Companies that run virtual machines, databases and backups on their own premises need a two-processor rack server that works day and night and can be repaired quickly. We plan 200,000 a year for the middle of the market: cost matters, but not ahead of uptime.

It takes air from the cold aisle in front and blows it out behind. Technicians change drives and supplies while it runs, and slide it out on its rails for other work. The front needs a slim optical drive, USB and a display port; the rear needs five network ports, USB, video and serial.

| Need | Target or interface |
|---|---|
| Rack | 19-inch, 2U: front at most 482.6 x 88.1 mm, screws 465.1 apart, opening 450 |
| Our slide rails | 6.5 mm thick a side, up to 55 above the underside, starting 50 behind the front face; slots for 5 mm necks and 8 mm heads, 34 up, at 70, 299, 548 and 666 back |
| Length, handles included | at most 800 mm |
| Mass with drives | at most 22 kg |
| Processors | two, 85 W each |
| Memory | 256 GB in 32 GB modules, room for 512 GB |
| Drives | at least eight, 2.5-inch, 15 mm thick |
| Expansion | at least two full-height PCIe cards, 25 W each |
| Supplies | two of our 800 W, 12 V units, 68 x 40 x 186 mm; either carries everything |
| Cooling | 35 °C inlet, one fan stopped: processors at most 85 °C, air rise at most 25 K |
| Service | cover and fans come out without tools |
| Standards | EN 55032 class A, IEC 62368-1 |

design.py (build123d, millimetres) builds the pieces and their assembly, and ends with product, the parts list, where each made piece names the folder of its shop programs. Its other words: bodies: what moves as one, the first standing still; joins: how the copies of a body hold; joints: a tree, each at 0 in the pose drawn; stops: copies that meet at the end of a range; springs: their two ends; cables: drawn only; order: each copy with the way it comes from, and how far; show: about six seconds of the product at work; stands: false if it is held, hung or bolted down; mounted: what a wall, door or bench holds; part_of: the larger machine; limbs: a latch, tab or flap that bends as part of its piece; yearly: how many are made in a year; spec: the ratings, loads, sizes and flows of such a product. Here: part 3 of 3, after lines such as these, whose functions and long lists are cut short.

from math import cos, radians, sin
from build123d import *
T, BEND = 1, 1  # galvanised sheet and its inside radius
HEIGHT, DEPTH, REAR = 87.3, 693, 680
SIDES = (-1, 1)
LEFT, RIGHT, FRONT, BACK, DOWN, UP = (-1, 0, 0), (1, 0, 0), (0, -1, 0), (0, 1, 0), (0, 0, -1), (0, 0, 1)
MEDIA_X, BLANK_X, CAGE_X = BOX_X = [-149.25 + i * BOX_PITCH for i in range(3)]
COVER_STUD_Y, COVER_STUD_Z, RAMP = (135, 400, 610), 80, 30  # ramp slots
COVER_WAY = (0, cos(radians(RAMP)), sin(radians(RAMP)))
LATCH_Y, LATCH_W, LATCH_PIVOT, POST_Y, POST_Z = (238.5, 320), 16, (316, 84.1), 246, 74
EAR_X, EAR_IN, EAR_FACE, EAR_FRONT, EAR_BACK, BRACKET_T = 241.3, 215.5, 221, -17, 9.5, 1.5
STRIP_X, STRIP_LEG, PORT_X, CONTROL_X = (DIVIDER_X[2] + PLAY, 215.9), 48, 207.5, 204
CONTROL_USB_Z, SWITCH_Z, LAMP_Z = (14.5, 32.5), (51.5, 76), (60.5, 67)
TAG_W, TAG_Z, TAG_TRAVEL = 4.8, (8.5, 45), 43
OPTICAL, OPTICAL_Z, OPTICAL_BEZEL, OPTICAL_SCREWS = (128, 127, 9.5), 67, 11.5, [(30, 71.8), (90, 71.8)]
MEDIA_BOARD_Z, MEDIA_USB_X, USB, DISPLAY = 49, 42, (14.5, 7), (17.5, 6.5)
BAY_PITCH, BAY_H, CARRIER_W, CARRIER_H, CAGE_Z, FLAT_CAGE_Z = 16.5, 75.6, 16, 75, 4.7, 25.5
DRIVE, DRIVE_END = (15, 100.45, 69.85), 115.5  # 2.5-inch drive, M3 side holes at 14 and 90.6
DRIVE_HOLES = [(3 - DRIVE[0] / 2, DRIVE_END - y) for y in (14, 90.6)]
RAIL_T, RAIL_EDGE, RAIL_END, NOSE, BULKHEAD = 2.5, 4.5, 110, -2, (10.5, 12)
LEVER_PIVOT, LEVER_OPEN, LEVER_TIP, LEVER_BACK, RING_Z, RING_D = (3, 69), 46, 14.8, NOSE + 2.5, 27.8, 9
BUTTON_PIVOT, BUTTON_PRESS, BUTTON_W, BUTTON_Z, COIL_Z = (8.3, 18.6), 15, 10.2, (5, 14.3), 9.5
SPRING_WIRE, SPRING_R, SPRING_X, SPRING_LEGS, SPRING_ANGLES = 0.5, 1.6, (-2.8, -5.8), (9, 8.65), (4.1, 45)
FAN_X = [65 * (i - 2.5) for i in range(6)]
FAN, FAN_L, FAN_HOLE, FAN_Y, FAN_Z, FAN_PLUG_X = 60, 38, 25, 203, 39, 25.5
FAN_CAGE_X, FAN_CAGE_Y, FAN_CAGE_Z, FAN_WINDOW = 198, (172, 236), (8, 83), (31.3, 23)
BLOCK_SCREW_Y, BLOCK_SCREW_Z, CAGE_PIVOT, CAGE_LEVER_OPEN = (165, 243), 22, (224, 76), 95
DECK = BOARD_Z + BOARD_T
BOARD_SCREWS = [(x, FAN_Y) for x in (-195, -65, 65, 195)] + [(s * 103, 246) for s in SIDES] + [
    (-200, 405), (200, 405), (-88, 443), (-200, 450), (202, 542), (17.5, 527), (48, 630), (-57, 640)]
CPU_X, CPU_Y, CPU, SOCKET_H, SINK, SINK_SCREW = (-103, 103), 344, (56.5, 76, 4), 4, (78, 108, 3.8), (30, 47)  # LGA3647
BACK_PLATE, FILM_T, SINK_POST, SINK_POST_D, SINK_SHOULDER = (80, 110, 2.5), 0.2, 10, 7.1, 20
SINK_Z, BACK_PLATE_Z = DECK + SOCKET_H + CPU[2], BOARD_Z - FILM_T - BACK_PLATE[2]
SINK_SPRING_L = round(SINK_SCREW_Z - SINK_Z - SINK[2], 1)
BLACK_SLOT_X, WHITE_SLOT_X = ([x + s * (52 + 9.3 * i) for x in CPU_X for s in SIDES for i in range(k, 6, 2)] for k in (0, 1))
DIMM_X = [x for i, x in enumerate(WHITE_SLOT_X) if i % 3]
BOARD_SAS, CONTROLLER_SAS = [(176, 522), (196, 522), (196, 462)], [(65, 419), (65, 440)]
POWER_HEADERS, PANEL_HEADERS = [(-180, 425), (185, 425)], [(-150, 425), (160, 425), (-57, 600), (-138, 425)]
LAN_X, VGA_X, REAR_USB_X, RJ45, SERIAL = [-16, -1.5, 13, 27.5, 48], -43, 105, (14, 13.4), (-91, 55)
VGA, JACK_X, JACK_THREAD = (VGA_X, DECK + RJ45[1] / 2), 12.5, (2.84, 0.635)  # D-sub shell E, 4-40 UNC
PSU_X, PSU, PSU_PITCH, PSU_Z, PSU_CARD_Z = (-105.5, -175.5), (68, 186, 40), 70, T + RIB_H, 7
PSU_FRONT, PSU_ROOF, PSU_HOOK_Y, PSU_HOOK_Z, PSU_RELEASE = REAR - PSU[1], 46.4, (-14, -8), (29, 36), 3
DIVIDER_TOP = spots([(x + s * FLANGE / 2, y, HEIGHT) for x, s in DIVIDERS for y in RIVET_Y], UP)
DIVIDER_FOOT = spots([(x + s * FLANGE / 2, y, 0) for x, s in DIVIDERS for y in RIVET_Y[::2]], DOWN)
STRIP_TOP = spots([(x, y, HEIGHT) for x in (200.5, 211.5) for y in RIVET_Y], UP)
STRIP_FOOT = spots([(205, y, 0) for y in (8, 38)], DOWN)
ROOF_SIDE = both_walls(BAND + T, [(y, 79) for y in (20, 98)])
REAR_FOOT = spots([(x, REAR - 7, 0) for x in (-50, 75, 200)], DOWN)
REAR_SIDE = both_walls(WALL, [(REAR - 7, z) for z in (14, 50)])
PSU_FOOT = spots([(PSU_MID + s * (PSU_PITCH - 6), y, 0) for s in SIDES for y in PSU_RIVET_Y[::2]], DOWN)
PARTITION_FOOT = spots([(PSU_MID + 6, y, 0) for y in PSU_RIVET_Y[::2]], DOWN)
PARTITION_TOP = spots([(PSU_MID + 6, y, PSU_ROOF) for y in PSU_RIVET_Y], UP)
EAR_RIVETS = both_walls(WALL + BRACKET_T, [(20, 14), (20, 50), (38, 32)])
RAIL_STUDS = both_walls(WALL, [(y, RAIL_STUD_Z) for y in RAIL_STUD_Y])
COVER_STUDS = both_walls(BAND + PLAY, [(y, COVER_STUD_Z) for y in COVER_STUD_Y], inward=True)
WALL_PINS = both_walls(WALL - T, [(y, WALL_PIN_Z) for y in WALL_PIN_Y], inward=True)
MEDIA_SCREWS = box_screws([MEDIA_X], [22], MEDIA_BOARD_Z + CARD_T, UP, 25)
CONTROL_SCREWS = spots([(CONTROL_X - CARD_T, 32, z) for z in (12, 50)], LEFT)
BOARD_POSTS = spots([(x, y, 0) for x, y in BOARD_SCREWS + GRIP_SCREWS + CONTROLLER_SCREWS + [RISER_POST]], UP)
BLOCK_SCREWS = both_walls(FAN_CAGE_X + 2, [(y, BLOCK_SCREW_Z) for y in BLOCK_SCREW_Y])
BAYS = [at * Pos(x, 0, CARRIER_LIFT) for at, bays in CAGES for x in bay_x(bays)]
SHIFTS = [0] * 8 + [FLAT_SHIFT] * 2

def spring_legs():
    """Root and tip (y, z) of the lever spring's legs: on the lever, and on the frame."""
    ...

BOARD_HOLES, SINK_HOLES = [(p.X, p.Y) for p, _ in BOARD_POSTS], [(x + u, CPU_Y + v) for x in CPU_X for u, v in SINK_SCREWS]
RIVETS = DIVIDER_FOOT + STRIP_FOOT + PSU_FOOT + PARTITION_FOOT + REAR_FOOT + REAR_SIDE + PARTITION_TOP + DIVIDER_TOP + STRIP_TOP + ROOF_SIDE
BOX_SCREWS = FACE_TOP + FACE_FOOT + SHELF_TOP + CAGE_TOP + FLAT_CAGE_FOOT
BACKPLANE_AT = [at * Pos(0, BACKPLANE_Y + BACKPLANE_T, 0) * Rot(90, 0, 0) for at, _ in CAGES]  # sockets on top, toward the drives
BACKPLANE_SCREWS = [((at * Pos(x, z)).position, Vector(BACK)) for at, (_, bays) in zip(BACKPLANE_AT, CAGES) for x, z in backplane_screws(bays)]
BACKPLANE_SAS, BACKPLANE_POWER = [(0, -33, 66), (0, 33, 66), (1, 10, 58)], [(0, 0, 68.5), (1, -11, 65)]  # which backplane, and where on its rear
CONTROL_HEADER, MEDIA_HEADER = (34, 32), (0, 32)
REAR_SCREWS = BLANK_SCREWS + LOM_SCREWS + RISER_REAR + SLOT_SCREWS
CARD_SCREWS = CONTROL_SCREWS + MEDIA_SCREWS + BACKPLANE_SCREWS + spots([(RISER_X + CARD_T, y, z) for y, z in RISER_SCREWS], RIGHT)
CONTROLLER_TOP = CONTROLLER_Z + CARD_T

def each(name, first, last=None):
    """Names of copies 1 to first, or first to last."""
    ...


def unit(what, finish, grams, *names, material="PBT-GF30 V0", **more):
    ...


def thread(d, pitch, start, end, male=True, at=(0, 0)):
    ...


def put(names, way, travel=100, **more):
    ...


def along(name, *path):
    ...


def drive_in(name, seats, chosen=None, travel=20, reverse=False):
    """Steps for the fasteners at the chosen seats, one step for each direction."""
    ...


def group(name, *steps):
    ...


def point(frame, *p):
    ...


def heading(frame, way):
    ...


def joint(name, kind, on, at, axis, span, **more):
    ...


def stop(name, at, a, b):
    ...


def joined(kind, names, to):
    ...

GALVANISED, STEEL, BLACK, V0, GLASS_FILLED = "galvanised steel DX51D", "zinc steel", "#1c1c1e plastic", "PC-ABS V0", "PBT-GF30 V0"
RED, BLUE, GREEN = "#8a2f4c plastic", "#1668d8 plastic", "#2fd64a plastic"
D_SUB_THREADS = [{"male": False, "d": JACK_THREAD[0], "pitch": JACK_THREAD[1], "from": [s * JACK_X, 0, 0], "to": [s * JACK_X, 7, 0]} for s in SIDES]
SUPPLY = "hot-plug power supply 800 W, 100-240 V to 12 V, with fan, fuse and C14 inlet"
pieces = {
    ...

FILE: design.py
    **unit("shoulder screw M4, shoulder 5 x 20", STEEL, 5, "Sink screw", material="bolt steel 23MnB4", threads=[thread(4, 0.7, -SINK_SHOULDER, -SINK_SHOULDER - 6)]),
    **unit("thumb screw M3 x 6 with plastic cap", BLUE, 2, "Thumb screw", material="bolt steel 23MnB4", threads=[thread(3, 0.5, 0, -6)]),

    **unit("hexagon spacer M3 x 14, male-female", STEEL, 3, "Controller spacer", material="brass C360", threads=[thread(3, 0.5, 0, -6), thread(3, 0.5, 14, 6, False)]),
    **unit("hexagon spacer M3 x 55, male-female", STEEL, 12, "Riser post", material="brass C360", threads=[thread(3, 0.5, 0, -6), thread(3, 0.5, 55, 47, False)]),
    **unit("sprung push pin 3, grip 7.9", "white plastic", 0.3, "Chipset push pin", material="PA6", flexible=True),
    **unit("sprung push pin 3, grip 7.1", BLACK, 0.3, "Controller push pin", material="PA6", flexible=True),
    **unit("2.5-inch SATA drive, 15 mm, 7 W", "aluminium", 210, "Drive", material="aluminium A380",
           threads=[thread(3, 0.5, (CARRIER_H + s * DRIVE[2]) / 2, (CARRIER_H + s * DRIVE[2]) / 2 - s * 4, False, at) for s in SIDES for at in DRIVE_HOLES]),
    **unit("slim optical drive 9.5 mm, 5 V 4 W", "#232325 plastic", 140, "Optical drive", material="steel DC01",
           threads=[{"male": False, "d": 2, "pitch": 0.4, "from": [OPTICAL[0] / 2, y, z - OPTICAL_Z], "to": [OPTICAL[0] / 2 - 3, y, z - OPTICAL_Z]}
               for y, z in OPTICAL_SCREWS]),
    **unit("fan 60 x 38 12 V 20 W 65 CFM 700 Pa with blind-mate plug, float 1", BLACK, 65, "Fan", "Fan rotor"),
    **unit(SUPPLY, BLACK, 8, "Supply inlet"),
    **unit(SUPPLY, STEEL, 850, "Power supply", material=GALVANISED),  # its bare, earthed case bonds the chassis
    **unit(SUPPLY, "#c2184a plastic", 4, "Supply latch", flexible=True),
    **unit("processor, 10 cores, LGA3647, 85 W", "nickel", 110, "Processor", material="copper"),
    **unit("processor socket LGA3647", BLACK, 40, "Processor socket"),
    **unit("chipset, BGA 28 x 34, 15 W", BLACK, 6, "Chipset"),
    **unit("storage controller chip, BGA 27 x 27, 10 W", BLACK, 5, "Controller chip"),
    **unit("DDR4 DIMM 32 GB, 5 W", "#1d4a30 plastic", 20, "Memory module", material="FR4"),
    **unit("DDR4 DIMM socket, 288 contacts, with end clips", "#e8e2d0 plastic", 9, "White memory slot"),
    **unit("DDR4 DIMM socket, 288 contacts, with end clips", BLACK, 9, "Black memory slot"),
    **unit("SAS drive connector, 29 contacts", BLACK, 3, "Drive socket"),
    **unit("Mini SAS x4 connector", "nickel", 4, "SAS socket"),
    **unit("power header, 6 pins at 4.2", "white plastic", 3, "Power header"),
    **unit("cable header, 20 pins", BLACK, 1, "Panel header"),
    **unit("fan header, 6 pins", BLACK, 1, "Fan header"),
    **unit("card-edge power connector, 70 A", BLACK, 15, "Supply socket"),
    **unit("card-edge riser connector, 280 contacts", BLACK, 16, "Riser slot"),
    **unit("PCIe x16 connector", BLACK, 8, "Card slot"),
    **unit("mezzanine connector, 100 contacts, receptacle", BLACK, 3, "Mezzanine socket"),
    **unit("mezzanine connector, 100 contacts, plug", BLACK, 3, "Mezzanine plug"),
    **unit("USB A socket", "nickel", 2, "USB port"),
    **unit("stacked USB A socket", "nickel", 4, "Rear USB port"),
    **unit("display port socket", "nickel", 2, "Display port"),
    **unit("RJ45 jack with magnetics", "nickel", 5, "LAN jack"),
    **unit("D-sub socket, 15 contacts", BLUE, 8, "Video port", threads=D_SUB_THREADS),
    **unit("D-sub connector, 9 contacts, with ribbon cable", BLACK, 8, "Serial port", threads=D_SUB_THREADS),
    **unit("D-sub jack post 4-40 x 4.8", "nickel", 1, "Jack post", material="brass C360", threads=[thread(*JACK_THREAD, 0, -6)]),
    **unit("illuminated push switch, right-angle", BLACK, 1, "Switch"),
    **unit("illuminated push switch, right-angle", GREEN, 0.2, "Power button"),
    **unit("illuminated push switch, right-angle", "#1e8cff plastic", 0.2, "Locate button"),
    **unit("right-angle LED 3 mm, green", GREEN, 0.3, "Status LED"),
}

# What is soldered to each board
SOLDERED = {
    "System board-1": each("Processor socket", 2) + each("White memory slot", 12) + each("Black memory slot", 12) + each("SAS socket", 3) + each("Power header", 2)
    + each("Panel header", 4) + each("Fan header", 6) + each("Supply socket", 2) + each("Riser slot", 2) + each("LAN jack", 5)
    + ["Chipset-1", "Mezzanine socket-1", "Rear USB port-1", "Video port-1"],
    "Controller board-1": ["Controller chip-1", *each("SAS socket", 4, 5), "Mezzanine plug-1"],
    "Backplane-1": each("Drive socket", 8) + each("SAS socket", 6, 7) + ["Power header-3"],
    "Small backplane-1": each("Drive socket", 9, 10) + ["SAS socket-8", "Power header-4"],
    "Riser board-1": each("Card slot", 3),
    "Control board-1": each("USB port", 3, 4) + each("Switch", 2) + each("Status LED", 2) + ["Panel header-5"],
    "Media board-1": each("USB port", 2) + ["Display port-1", "Panel header-6"],
}
COVER_OFF, COVER_AT = {"cover": 220}, (0, COVER_STUD_Y[1], COVER_STUD_Z)
bodies = {
    "chassis": ["Tray-1"],
    "cover": ["Cover-1", "Latch housing-1", "Latch pin-1", *each("Cover stud", 6), *each("Long rivet", 7, 8)],
    "cover latch": ["Latch lever-1"],
    "tag": ["Information tag-1"],
    "locate button": ["Locate button-1"],
    "power button": ["Power button-1"],
    "fan cage": ["Fan cage-1", "Left cage block-1", "Right cage block-1", "Guide pin-5", *each("Block screw", 4)],
}
joints = [
    # the cover rides up its ramps, and after 5 mm may be lifted away freely
    joint("cover", "slide", "chassis", COVER_AT, COVER_WAY, [0, 220], after={"cover latch": 60}, comes_out=True, holds_by="hand"),
    joint("cover latch", "hinge", "cover", (0, *LATCH_PIVOT), LEFT, [0, 95], holds_by=["Latch pin-1", "Latch lever-1"]),
    joint("tag", "slide", "chassis", (STRIP_X[0], 0, TAG_Z[0]), FRONT, [0, TAG_TRAVEL]),
    *[joint(name, "slide", "chassis", (PORT_X, 0, z), BACK, [0, 0.5]) for name, z in zip(("locate button", "power button"), SWITCH_Z)],
    joint("fan cage", "slide", "chassis", (0, FAN_Y, FAN_Z), UP, [0, 85], after={**COVER_OFF, "left cage lever": CAGE_LEVER_OPEN, "right cage lever": CAGE_LEVER_OPEN},
          comes_out=True, holds_by="hand"),
]
stops = [stop("tag", 0, "Information tag-1", "Control strip-1"), stop("tag", TAG_TRAVEL, "Information tag-1", "Control strip-1"),
         stop("cover", 0, "Cover-1", "Roof-1"), stop("fan cage", 0, "Left cage block-1", "Guide pin-1")]
joins = [*[j for name, parts in SOLDERED.items() for j in joined("solder", parts, name)],
         *joined("stake", each("Rail stud", 8) + each("Guide pin", 4), "Tray-1"), *joined("stake", each("Cover stud", 6), "Cover-1"), ["Guide pin-5", "Fan cage-1", "stake"],
         *joined("press", each("Board standoff", len(BOARD_POSTS)) + each("Control standoff", 2), "Tray-1"), *joined("press", each("Shelf standoff", 4), "Optical shelf-1"),
         *joined("press", each("Cage standoff", 4), "Drive cage-1"), *joined("press", each("Media standoff", 6), "Flat cage-1"),
         *joined("press", each("Riser standoff", 4), "Riser cage-1"), ["Latch pin-1", "Latch housing-1", "press"],
         *joined("snap", each("Chipset push pin", 4), "System board-1"), *joined("snap", each("Controller push pin", 4), "Controller board-1"),
         # the slots' end clips swing shut on the modules
         *[[f"Memory module-{i + 1}", f"White memory slot-{WHITE_SLOT_X.index(x) + 1}", "snap"] for i, x in enumerate(DIMM_X)],
         ["Baffle-1", "Tray-1", "rests"]]
springs = [{"copy": f"Sink spring-{i}", "from": ["chassis", [x, y, SINK_Z + SINK[2]]], "to": ["chassis", [x, y, SINK_Z + SINK[2] + SINK_SPRING_L]]}
    for i, (x, y) in enumerate(SINK_HOLES, 1)]
limbs, units = [], []  # units: the steps that build each small assembly aside

for i, (s, hand) in enumerate(zip(SIDES, ("Left", "Right")), 1):
    lever, supply, latch = f"{hand.lower()} cage lever", f"supply {i}", f"supply latch {i}"
    bodies |= {lever: [f"{hand} cage lever-1", f"Pivot screw-{i}"], supply: [f"Power supply-{i}", f"Supply inlet-{i}"],
        latch: [f"Supply latch-{i}"]}
    joints += [joint(lever, "hinge", "fan cage", (s * FAN_CAGE_X, *CAGE_PIVOT), LEFT, [0, CAGE_LEVER_OPEN], after=COVER_OFF),
               joint(supply, "slide", "chassis", (PSU_X[i - 1], REAR, PSU_Z), BACK, [0, 200], after={latch: PSU_RELEASE}, comes_out=True),
               joint(latch, "hinge", supply, (PSU_X[i - 1] - 32.7, REAR - 58, PSU_Z + 32), DOWN, [0, PSU_RELEASE])]  # it bends
    joins += [[f"Fin stack-{i}", f"Sink base-{i}", "solder"], *joined("glue", [f"Back plate-{i}", "System board-1"], f"Insulator-{i}"),
              # four springs press the sink, through thermal paste, on the processor and that into its socket with 750 N
              [f"Processor-{i}", f"Processor socket-{i}", "rests"], [f"Sink base-{i}", f"Processor-{i}", "rests"],
              *joined("press", each("Sink standoff", 4 * i - 3, 4 * i), f"Back plate-{i}")]
    units += [group(f"sink {i}", put(f"Sink base-{i}", UP), put(f"Fin stack-{i}", UP)),
              group(f"back plate {i}", put(f"Back plate-{i}", UP), put(each("Sink standoff", 4 * i - 3, 4 * i), DOWN, 15), put(f"Insulator-{i}", UP, 15))]

for i, (bay, shift) in enumerate(zip(BAYS, SHIFTS), 1):
    frame, handle, pipe = (f"Flat {n.lower()}-{i - 8}" if shift else f"{n}-{i}" for n in ("Carrier frame", "Carrier lever", "Light pipe"))
    drive, lever, button, screws = f"drive {i}", f"lever {i}", f"button {i}", each("Drive screw", 4 * i - 3, 4 * i)
    across, up, key = heading(bay, RIGHT), heading(bay, UP), [f"Carrier key-{i - 8}"] if shift else []
    down = [-v for v in up]
    bodies |= {drive: [frame, pipe, *key, *screws, *[f"{n}-{i}" for n in ("Drive", "Carrier shield", "Button pin", "Lever spring", "Button spring")]],
               lever: [handle, f"Lever pin-{i}", f"Carrier lens-{i}"], button: [f"Carrier button-{i}"]}
    # the lever's last 30 degrees cam the drive its last 4 mm home; it is pulled out by hand
    joints += [joint(drive, "slide", "chassis", point(bay, 0, 0, CARRIER_H / 2), FRONT, [0, 125], after={lever: LEVER_OPEN}, comes_out=True),
               joint(lever, "hinge", drive, point(bay, 0, *LEVER_PIVOT), heading(bay, LEFT), [0, LEVER_OPEN], after={button: BUTTON_PRESS}),
               joint(button, "hinge", drive, point(bay, 0, BUTTON_PIVOT[0], BUTTON_PIVOT[1] + shift), across, [0, BUTTON_PRESS])]
    stops += [stop(drive, 0, f"Drive-{i}", f"Drive socket-{i}"), stop(lever, LEVER_OPEN, handle, frame), stop(button, BUTTON_PRESS, f"Carrier button-{i}", frame)]
    joins += [*joined("press", [f"Carrier shield-{i}", f"Button pin-{i}"], frame), [f"Lever pin-{i}", handle, "press"],
              *joined("glue", [pipe, *key], frame), [f"Carrier lens-{i}", handle, "glue"]]
    on_lever, on_frame = (point(bay, x, tip.X, tip.Y) for x, (_, tip) in zip(SPRING_X, spring_legs()))
    springs += [{"copy": f"Lever spring-{i}", "from": [drive, on_frame], "to": [lever, on_lever]},
                {"copy": f"Button spring-{i}", "from": [drive, point(bay, 0, BULKHEAD[0], COIL_Z + shift)], "to": [button, point(bay, 0, 0, COIL_Z + shift)]}]
    units += [group(lever, put(handle, UP), put(f"Carrier lens-{i}", BACK, 10)),
              group(drive, put(frame, UP), put(f"Carrier shield-{i}", BACK, 110), put(pipe, down, 40), *[put(k, FRONT, 20) for k in key],
                    put(f"Button spring-{i}", FRONT, 20), put(f"Carrier button-{i}", FRONT, 20), put(f"Button pin-{i}", across, 20), put(f"Lever spring-{i}", FRONT, 20),
                    along(f"@{lever}", [1.4 * v for v in up], (0, -20, 0)), put(f"Lever pin-{i}", across, 20),
                    put(f"Drive-{i}", BACK, 110), put(screws[:2], down, 10), put(screws[2:], up, 10))]

for i, x in enumerate(FAN_X, 1):
    fan, rotor, latch, screws = f"fan {i}", f"rotor {i}", f"fan latch {i}", each("Fan screw", 2 * i - 1, 2 * i)
    bodies |= {fan: [f"Fan box-{i}", f"Fan latch-{i}", f"Fan-{i}", *screws], rotor: [f"Fan rotor-{i}"]}
    joints += [joint(fan, "slide", "fan cage", (x, FAN_Y, FAN_Z), UP, [0, 80], after={**COVER_OFF, latch: 7}, comes_out=True, holds_by="hand"),
               joint(rotor, "hinge", fan, (x, FAN_Y, FAN_Z), BACK, None)]
    root = FAN_Z + FAN / 2 + 1.6
    limbs += [{"name": latch, "of": f"Fan latch-{i}", "box": [[20, -10, root], [34, 10, 86]], "at": [x + FAN_WINDOW[0] - 0.9, FAN_Y, root],
        "axis": FRONT, "range": [0, 7]}]
    stops += [stop(fan, 0, f"Fan box-{i}", "Fan cage-1")]
    units += [group(fan, put(f"Fan box-{i}", UP), put(f"Fan latch-{i}", DOWN), put([f"Fan-{i}", f"Fan rotor-{i}"], DOWN), put(screws, FRONT, 15))]


def populated(name, top, under=()):
    """Steps that solder a board's parts on: top is the way its face looks."""
    parts = [n for n in SOLDERED[name] if n not in under]
    return [put(name, UP), put(parts, top, 40), *([put(list(under), [-v for v in top], 40)] if under else [])]


order = [
    *units,
    put("Tray-1", UP), *drive_in("Rail stud", RAIL_STUDS), *drive_in("Guide pin", WALL_PINS),
    put(each("Board standoff", len(BOARD_POSTS)), DOWN, 10), put(each("Control standoff", 2), RIGHT, 20),
    put("Left ear bracket-1", LEFT), put("Right ear bracket-1", RIGHT), *drive_in("Long rivet", EAR_RIVETS),
    along("Control strip-1", (-13, 0, 0), (0, 0, 100)), *drive_in("Rivet", RIVETS, STRIP_FOOT),
    group("control board", put("Control board-1", UP), put(SOLDERED["Control board-1"] + ["Locate button-1", "Power button-1"], RIGHT, 20)),
    along("@control board", (0, 3, 0), (-30, 0, 0), (0, 0, 100)), *drive_in("Card screw", CARD_SCREWS, CONTROL_SCREWS), put("Information tag-1", LEFT, 30),
    put(each("Divider", 5)[::2], FRONT, 120), put(each("Divider", 5)[1::2], FRONT, 120), *drive_in("Rivet", RIVETS, DIVIDER_FOOT),
    put("Supply partition-1", UP), put("Supply cage-1", BACK, 200), put("Rear wall-1", BACK, 40),
    *drive_in("Rivet", RIVETS, PSU_FOOT + PARTITION_FOOT + PARTITION_TOP + REAR_FOOT + REAR_SIDE),
    put("Roof-1", UP), *drive_in("Rivet", RIVETS, DIVIDER_TOP + STRIP_TOP + ROOF_SIDE),
    group("backplane", *populated("Backplane-1", FRONT, SOLDERED["Backplane-1"][8:])),
    group("drive cage", put("Drive cage-1", UP), put(each("Cage standoff", 4), DOWN, 10), put("Bay trim-1", UP, 10), put("@backplane", BACK, 20),
          *drive_in("Card screw", CARD_SCREWS, BACKPLANE_SCREWS[:-2])),
    put("@drive cage", FRONT, 150),
    group("small backplane", *populated("Small backplane-1", FRONT, SOLDERED["Small backplane-1"][2:])), group("media board", *populated("Media board-1", UP)),
    group("flat cage", put("Flat cage-1", UP), put(each("Media standoff", 4), UP, 10), put(each("Media standoff", 5, 6), DOWN, 10), put("@small backplane", BACK, 20),
          put("@media board", UP, 20), *drive_in("Card screw", CARD_SCREWS, BACKPLANE_SCREWS[-2:] + MEDIA_SCREWS)),
    put("@flat cage", FRONT, 150),
    group("optical", put("Optical shelf-1", UP), put(each("Shelf standoff", 4), DOWN, 9), put("Optical drive-1", FRONT, 130), put(each("Optical screw", 2), RIGHT, 10)),

    along("@optical", (0, 0, -0.5), (0, -150, 0)), put(["Media face-1", "Vented blank-1"], FRONT, 30), *drive_in("Box screw", BOX_SCREWS),
    put(each("Rack screw", 2), FRONT, 30), put(["Left ear-1", "Right ear-1"], FRONT, 40), put(each("Ear screw", 4), BACK, 15),
    group("system board", *populated("System board-1", UP), put(["@back plate 1", "@back plate 2"], DOWN, 20), put("Chipset sink-1", UP, 20),
        put(each("Chipset push pin", 4), UP, 20)),
    along("@system board", (0, -9, 0), (0, 0, 100)), put(each("Board screw", len(BOARD_SCREWS)) + each("Controller spacer", 4) + ["Riser post-1"], UP),
    put(each("Processor", 2), UP), put(["@sink 1", "@sink 2"], UP), put(each("Sink spring", 8), UP), put(each("Sink screw", 8), UP), put(each("Memory module", 8), UP),
    group("controller", *populated("Controller board-1", UP, ["Mezzanine plug-1"]), put("Controller sink-1", UP, 20), put(each("Controller push pin", 4), UP, 20)),

    put("@controller", UP), put("Controller grip-1", UP), put(each("Grip screw", 2) + each("Thumb screw", 2), UP),
    put("Serial port-1", FRONT, 20), put(each("Jack post", 4), BACK, 10), put(each("Slot cover", 3), FRONT, 20), put(["Riser blank-1", "Port blank-1"], BACK, 20),
    group("riser board", *populated("Riser board-1", RIGHT)),
    group("riser", put("Riser cage-1", UP), put(each("Riser standoff", 4), LEFT, 10), put("@riser board", RIGHT, 140),
        *drive_in("Card screw", CARD_SCREWS, CARD_SCREWS[-4:])),
    put("@riser", UP), put("Thumb screw-3", UP, 20), *drive_in("Rear screw", REAR_SCREWS, travel=8),
    group("fan cage", put("Fan cage-1", UP), put("Guide pin-5", UP, 10), put("Left cage block-1", LEFT, 20), put("Right cage block-1", RIGHT, 20),
        *drive_in("Block screw", BLOCK_SCREWS)),
    put("@fan cage", UP), put(["Left cage lever-1", "Right cage lever-1"], UP, 50, turn={"at": [0, *CAGE_PIVOT], "axis": LEFT, "angle": 60}),
    *[along(f"Pivot screw-{i}", (-15 * s, 0, 0), (0, -10, 0), (0, 0, 40)) for i, s in enumerate(SIDES, 1)],
    *[put(f"@fan {i}", UP) for i in range(1, 7)], put("Baffle-1", UP),
    group("cover", put("Cover-1", UP), *drive_in("Cover stud", COVER_STUDS), put("Latch housing-1", DOWN, 20), put(each("Long rivet", 7, 8), UP, 10),
          put("Latch lever-1", UP, 20), put("Latch pin-1", RIGHT, 25)),
    put("@cover", COVER_WAY, 60),  # with its latch up, which is shut afterwards
    *[put([f"@drive {i}" for i in range(first, 11, 2)], FRONT, 130) for first in (1, 2)],  # with their levers open, which are shut afterwards
    *[put([f"Power supply-{i}", f"Supply inlet-{i}", f"Supply latch-{i}"], BACK, 210) for i in (1, 2)],
]


def cable(d, colour, *route):
    return {"d": d, "finish": f"{colour} rubber", "through": [["chassis", list(p), list(way)] for p, way in route]}


def along_wall(x, y, z, lane):
    """Up out of a socket on the boards, over to a lane (x, z) at the wall, and forward past memory and fans."""
    top, corner = Vector(x, y, z + 22), Vector(0.98 * lane[0], 404, lane[1] + 8)
    across = (corner - top).normalized()
    return [((x, y, z + 2), UP), (top + across * 8, across), (corner, FRONT), *[((lane[0], v, lane[1]), FRONT) for v in (385, FAN_Y, 160)]]


def into_backplane(board, x, y):
    return point(BACKPLANE_AT[board], x, y, -2), FRONT


TEAL, LANES = "#2aa6c4", [(x, z) for z in (11, 17, 23) for x in (208, 213.5)]
LEFT_LANES = [(-x, z) for x, z in LANES]
cables = [
    *[cable(5, TEAL, *along_wall(*start, CONTROLLER_TOP + 1, lane), ((185, 146, lane[1] + 16), LEFT), into_backplane(*end)) for start, lane,
        end in zip(CONTROLLER_SAS, LANES[4:], BACKPLANE_SAS)],
    cable(5, "black", *along_wall(*BOARD_SAS[2], DECK + 1, LANES[1]), ((190, 148, 9), LEFT), ((-140, 152, 20), LEFT), into_backplane(*BACKPLANE_SAS[2])),
    cable(4, "black", *along_wall(*BOARD_SAS[0], DECK + 1, LANES[3]), ((190, 156, 15), LEFT), ((-100, 160, 55), LEFT),
        ((MEDIA_X + 30, OPTICAL[1], OPTICAL_Z + 4), FRONT)),
    cable(5, "black", *along_wall(*POWER_HEADERS[1], DECK, LANES[0]), ((180, 140, 22), LEFT), into_backplane(*BACKPLANE_POWER[0])),
    cable(5, "black", *along_wall(*POWER_HEADERS[0], DECK, LEFT_LANES[0]), ((-191, 146, 13), RIGHT), into_backplane(*BACKPLANE_POWER[1])),
    cable(4, "black", *along_wall(*PANEL_HEADERS[0], DECK, LEFT_LANES[2]), ((-190, 120, 58), FRONT), ((MEDIA_X, MEDIA_HEADER[1] + 14, 61), FRONT),
        ((MEDIA_X, MEDIA_HEADER[1], MEDIA_BOARD_Z + 3.5), DOWN)),
    cable(3, "white", *along_wall(*PANEL_HEADERS[1], DECK, LANES[2]), ((213, STRIP_LEG, 56), FRONT), ((214, CONTROL_HEADER[0], 42), DOWN),
        ((CONTROL_X + 2, *CONTROL_HEADER), LEFT)),
    cable(3, "black", *along_wall(*PANEL_HEADERS[3], DECK, LEFT_LANES[4]), ((-185, 150, 55), RIGHT), ((MEDIA_X + 12, OPTICAL[1], OPTICAL_Z + 4), FRONT)),
    cable(3, "grey", ((*PANEL_HEADERS[2], DECK + 2), UP), ((-62, 620, SERIAL[1]), BACK), ((SERIAL[0], REAR - T - 10, SERIAL[1]), BACK)),
]
spec = {
    "size": [2 * EAR_X, None, HEIGHT], "grams": 18000, "volts": 230, "watts": 520,
    "mates": [["Right ear bracket-1", "rack 19 2U"], ["Drive-1", "drive 2.5"], ["Fan-1", "fan 60"], ["Memory module-1", "DIMM"], ["Slot cover-1", "PCIe bracket"],
              ["LAN jack-1", "RJ45 jack"], ["Supply inlet-1", "C14"]],
    "swap": {"pull": FRONT, "grip": "Right ear-1", "undo": each("Rack screw", 2)},
    "air": {"in": FRONT, "watts": 490, "rise": 15},
}

product = {
    "name": "2U dual-socket rack server",
    "yearly": 200000,
    "pieces": pieces, "bodies": bodies, "joins": joins, "joints": joints, "stops": stops, "springs": springs, "limbs": limbs, "cables": cables,
    "order": order, "spec": spec,
    "stands": False, "part_of": "19-inch rack", "mounted": each("Rail stud", 8),
    "show": [{"move": {"power button": 0.5}, "seconds": 0.3}, {"move": {"power button": 0}, "light": True, "seconds": 0.5},
             {"move": {"button 4": BUTTON_PRESS}, "seconds": 0.3}, {"move": {"lever 4": LEVER_OPEN}, "seconds": 0.5},
             {"move": {"button 4": 0, "drive 4": 90}, "seconds": 1},
             {"move": {"cover latch": 60}, "seconds": 0.5}, {"move": COVER_OFF, "seconds": 1.2},
             {"move": {f"rotor {i}": 1440 for i in range(1, 7)}, "seconds": 1.5, "steady": True}],
}
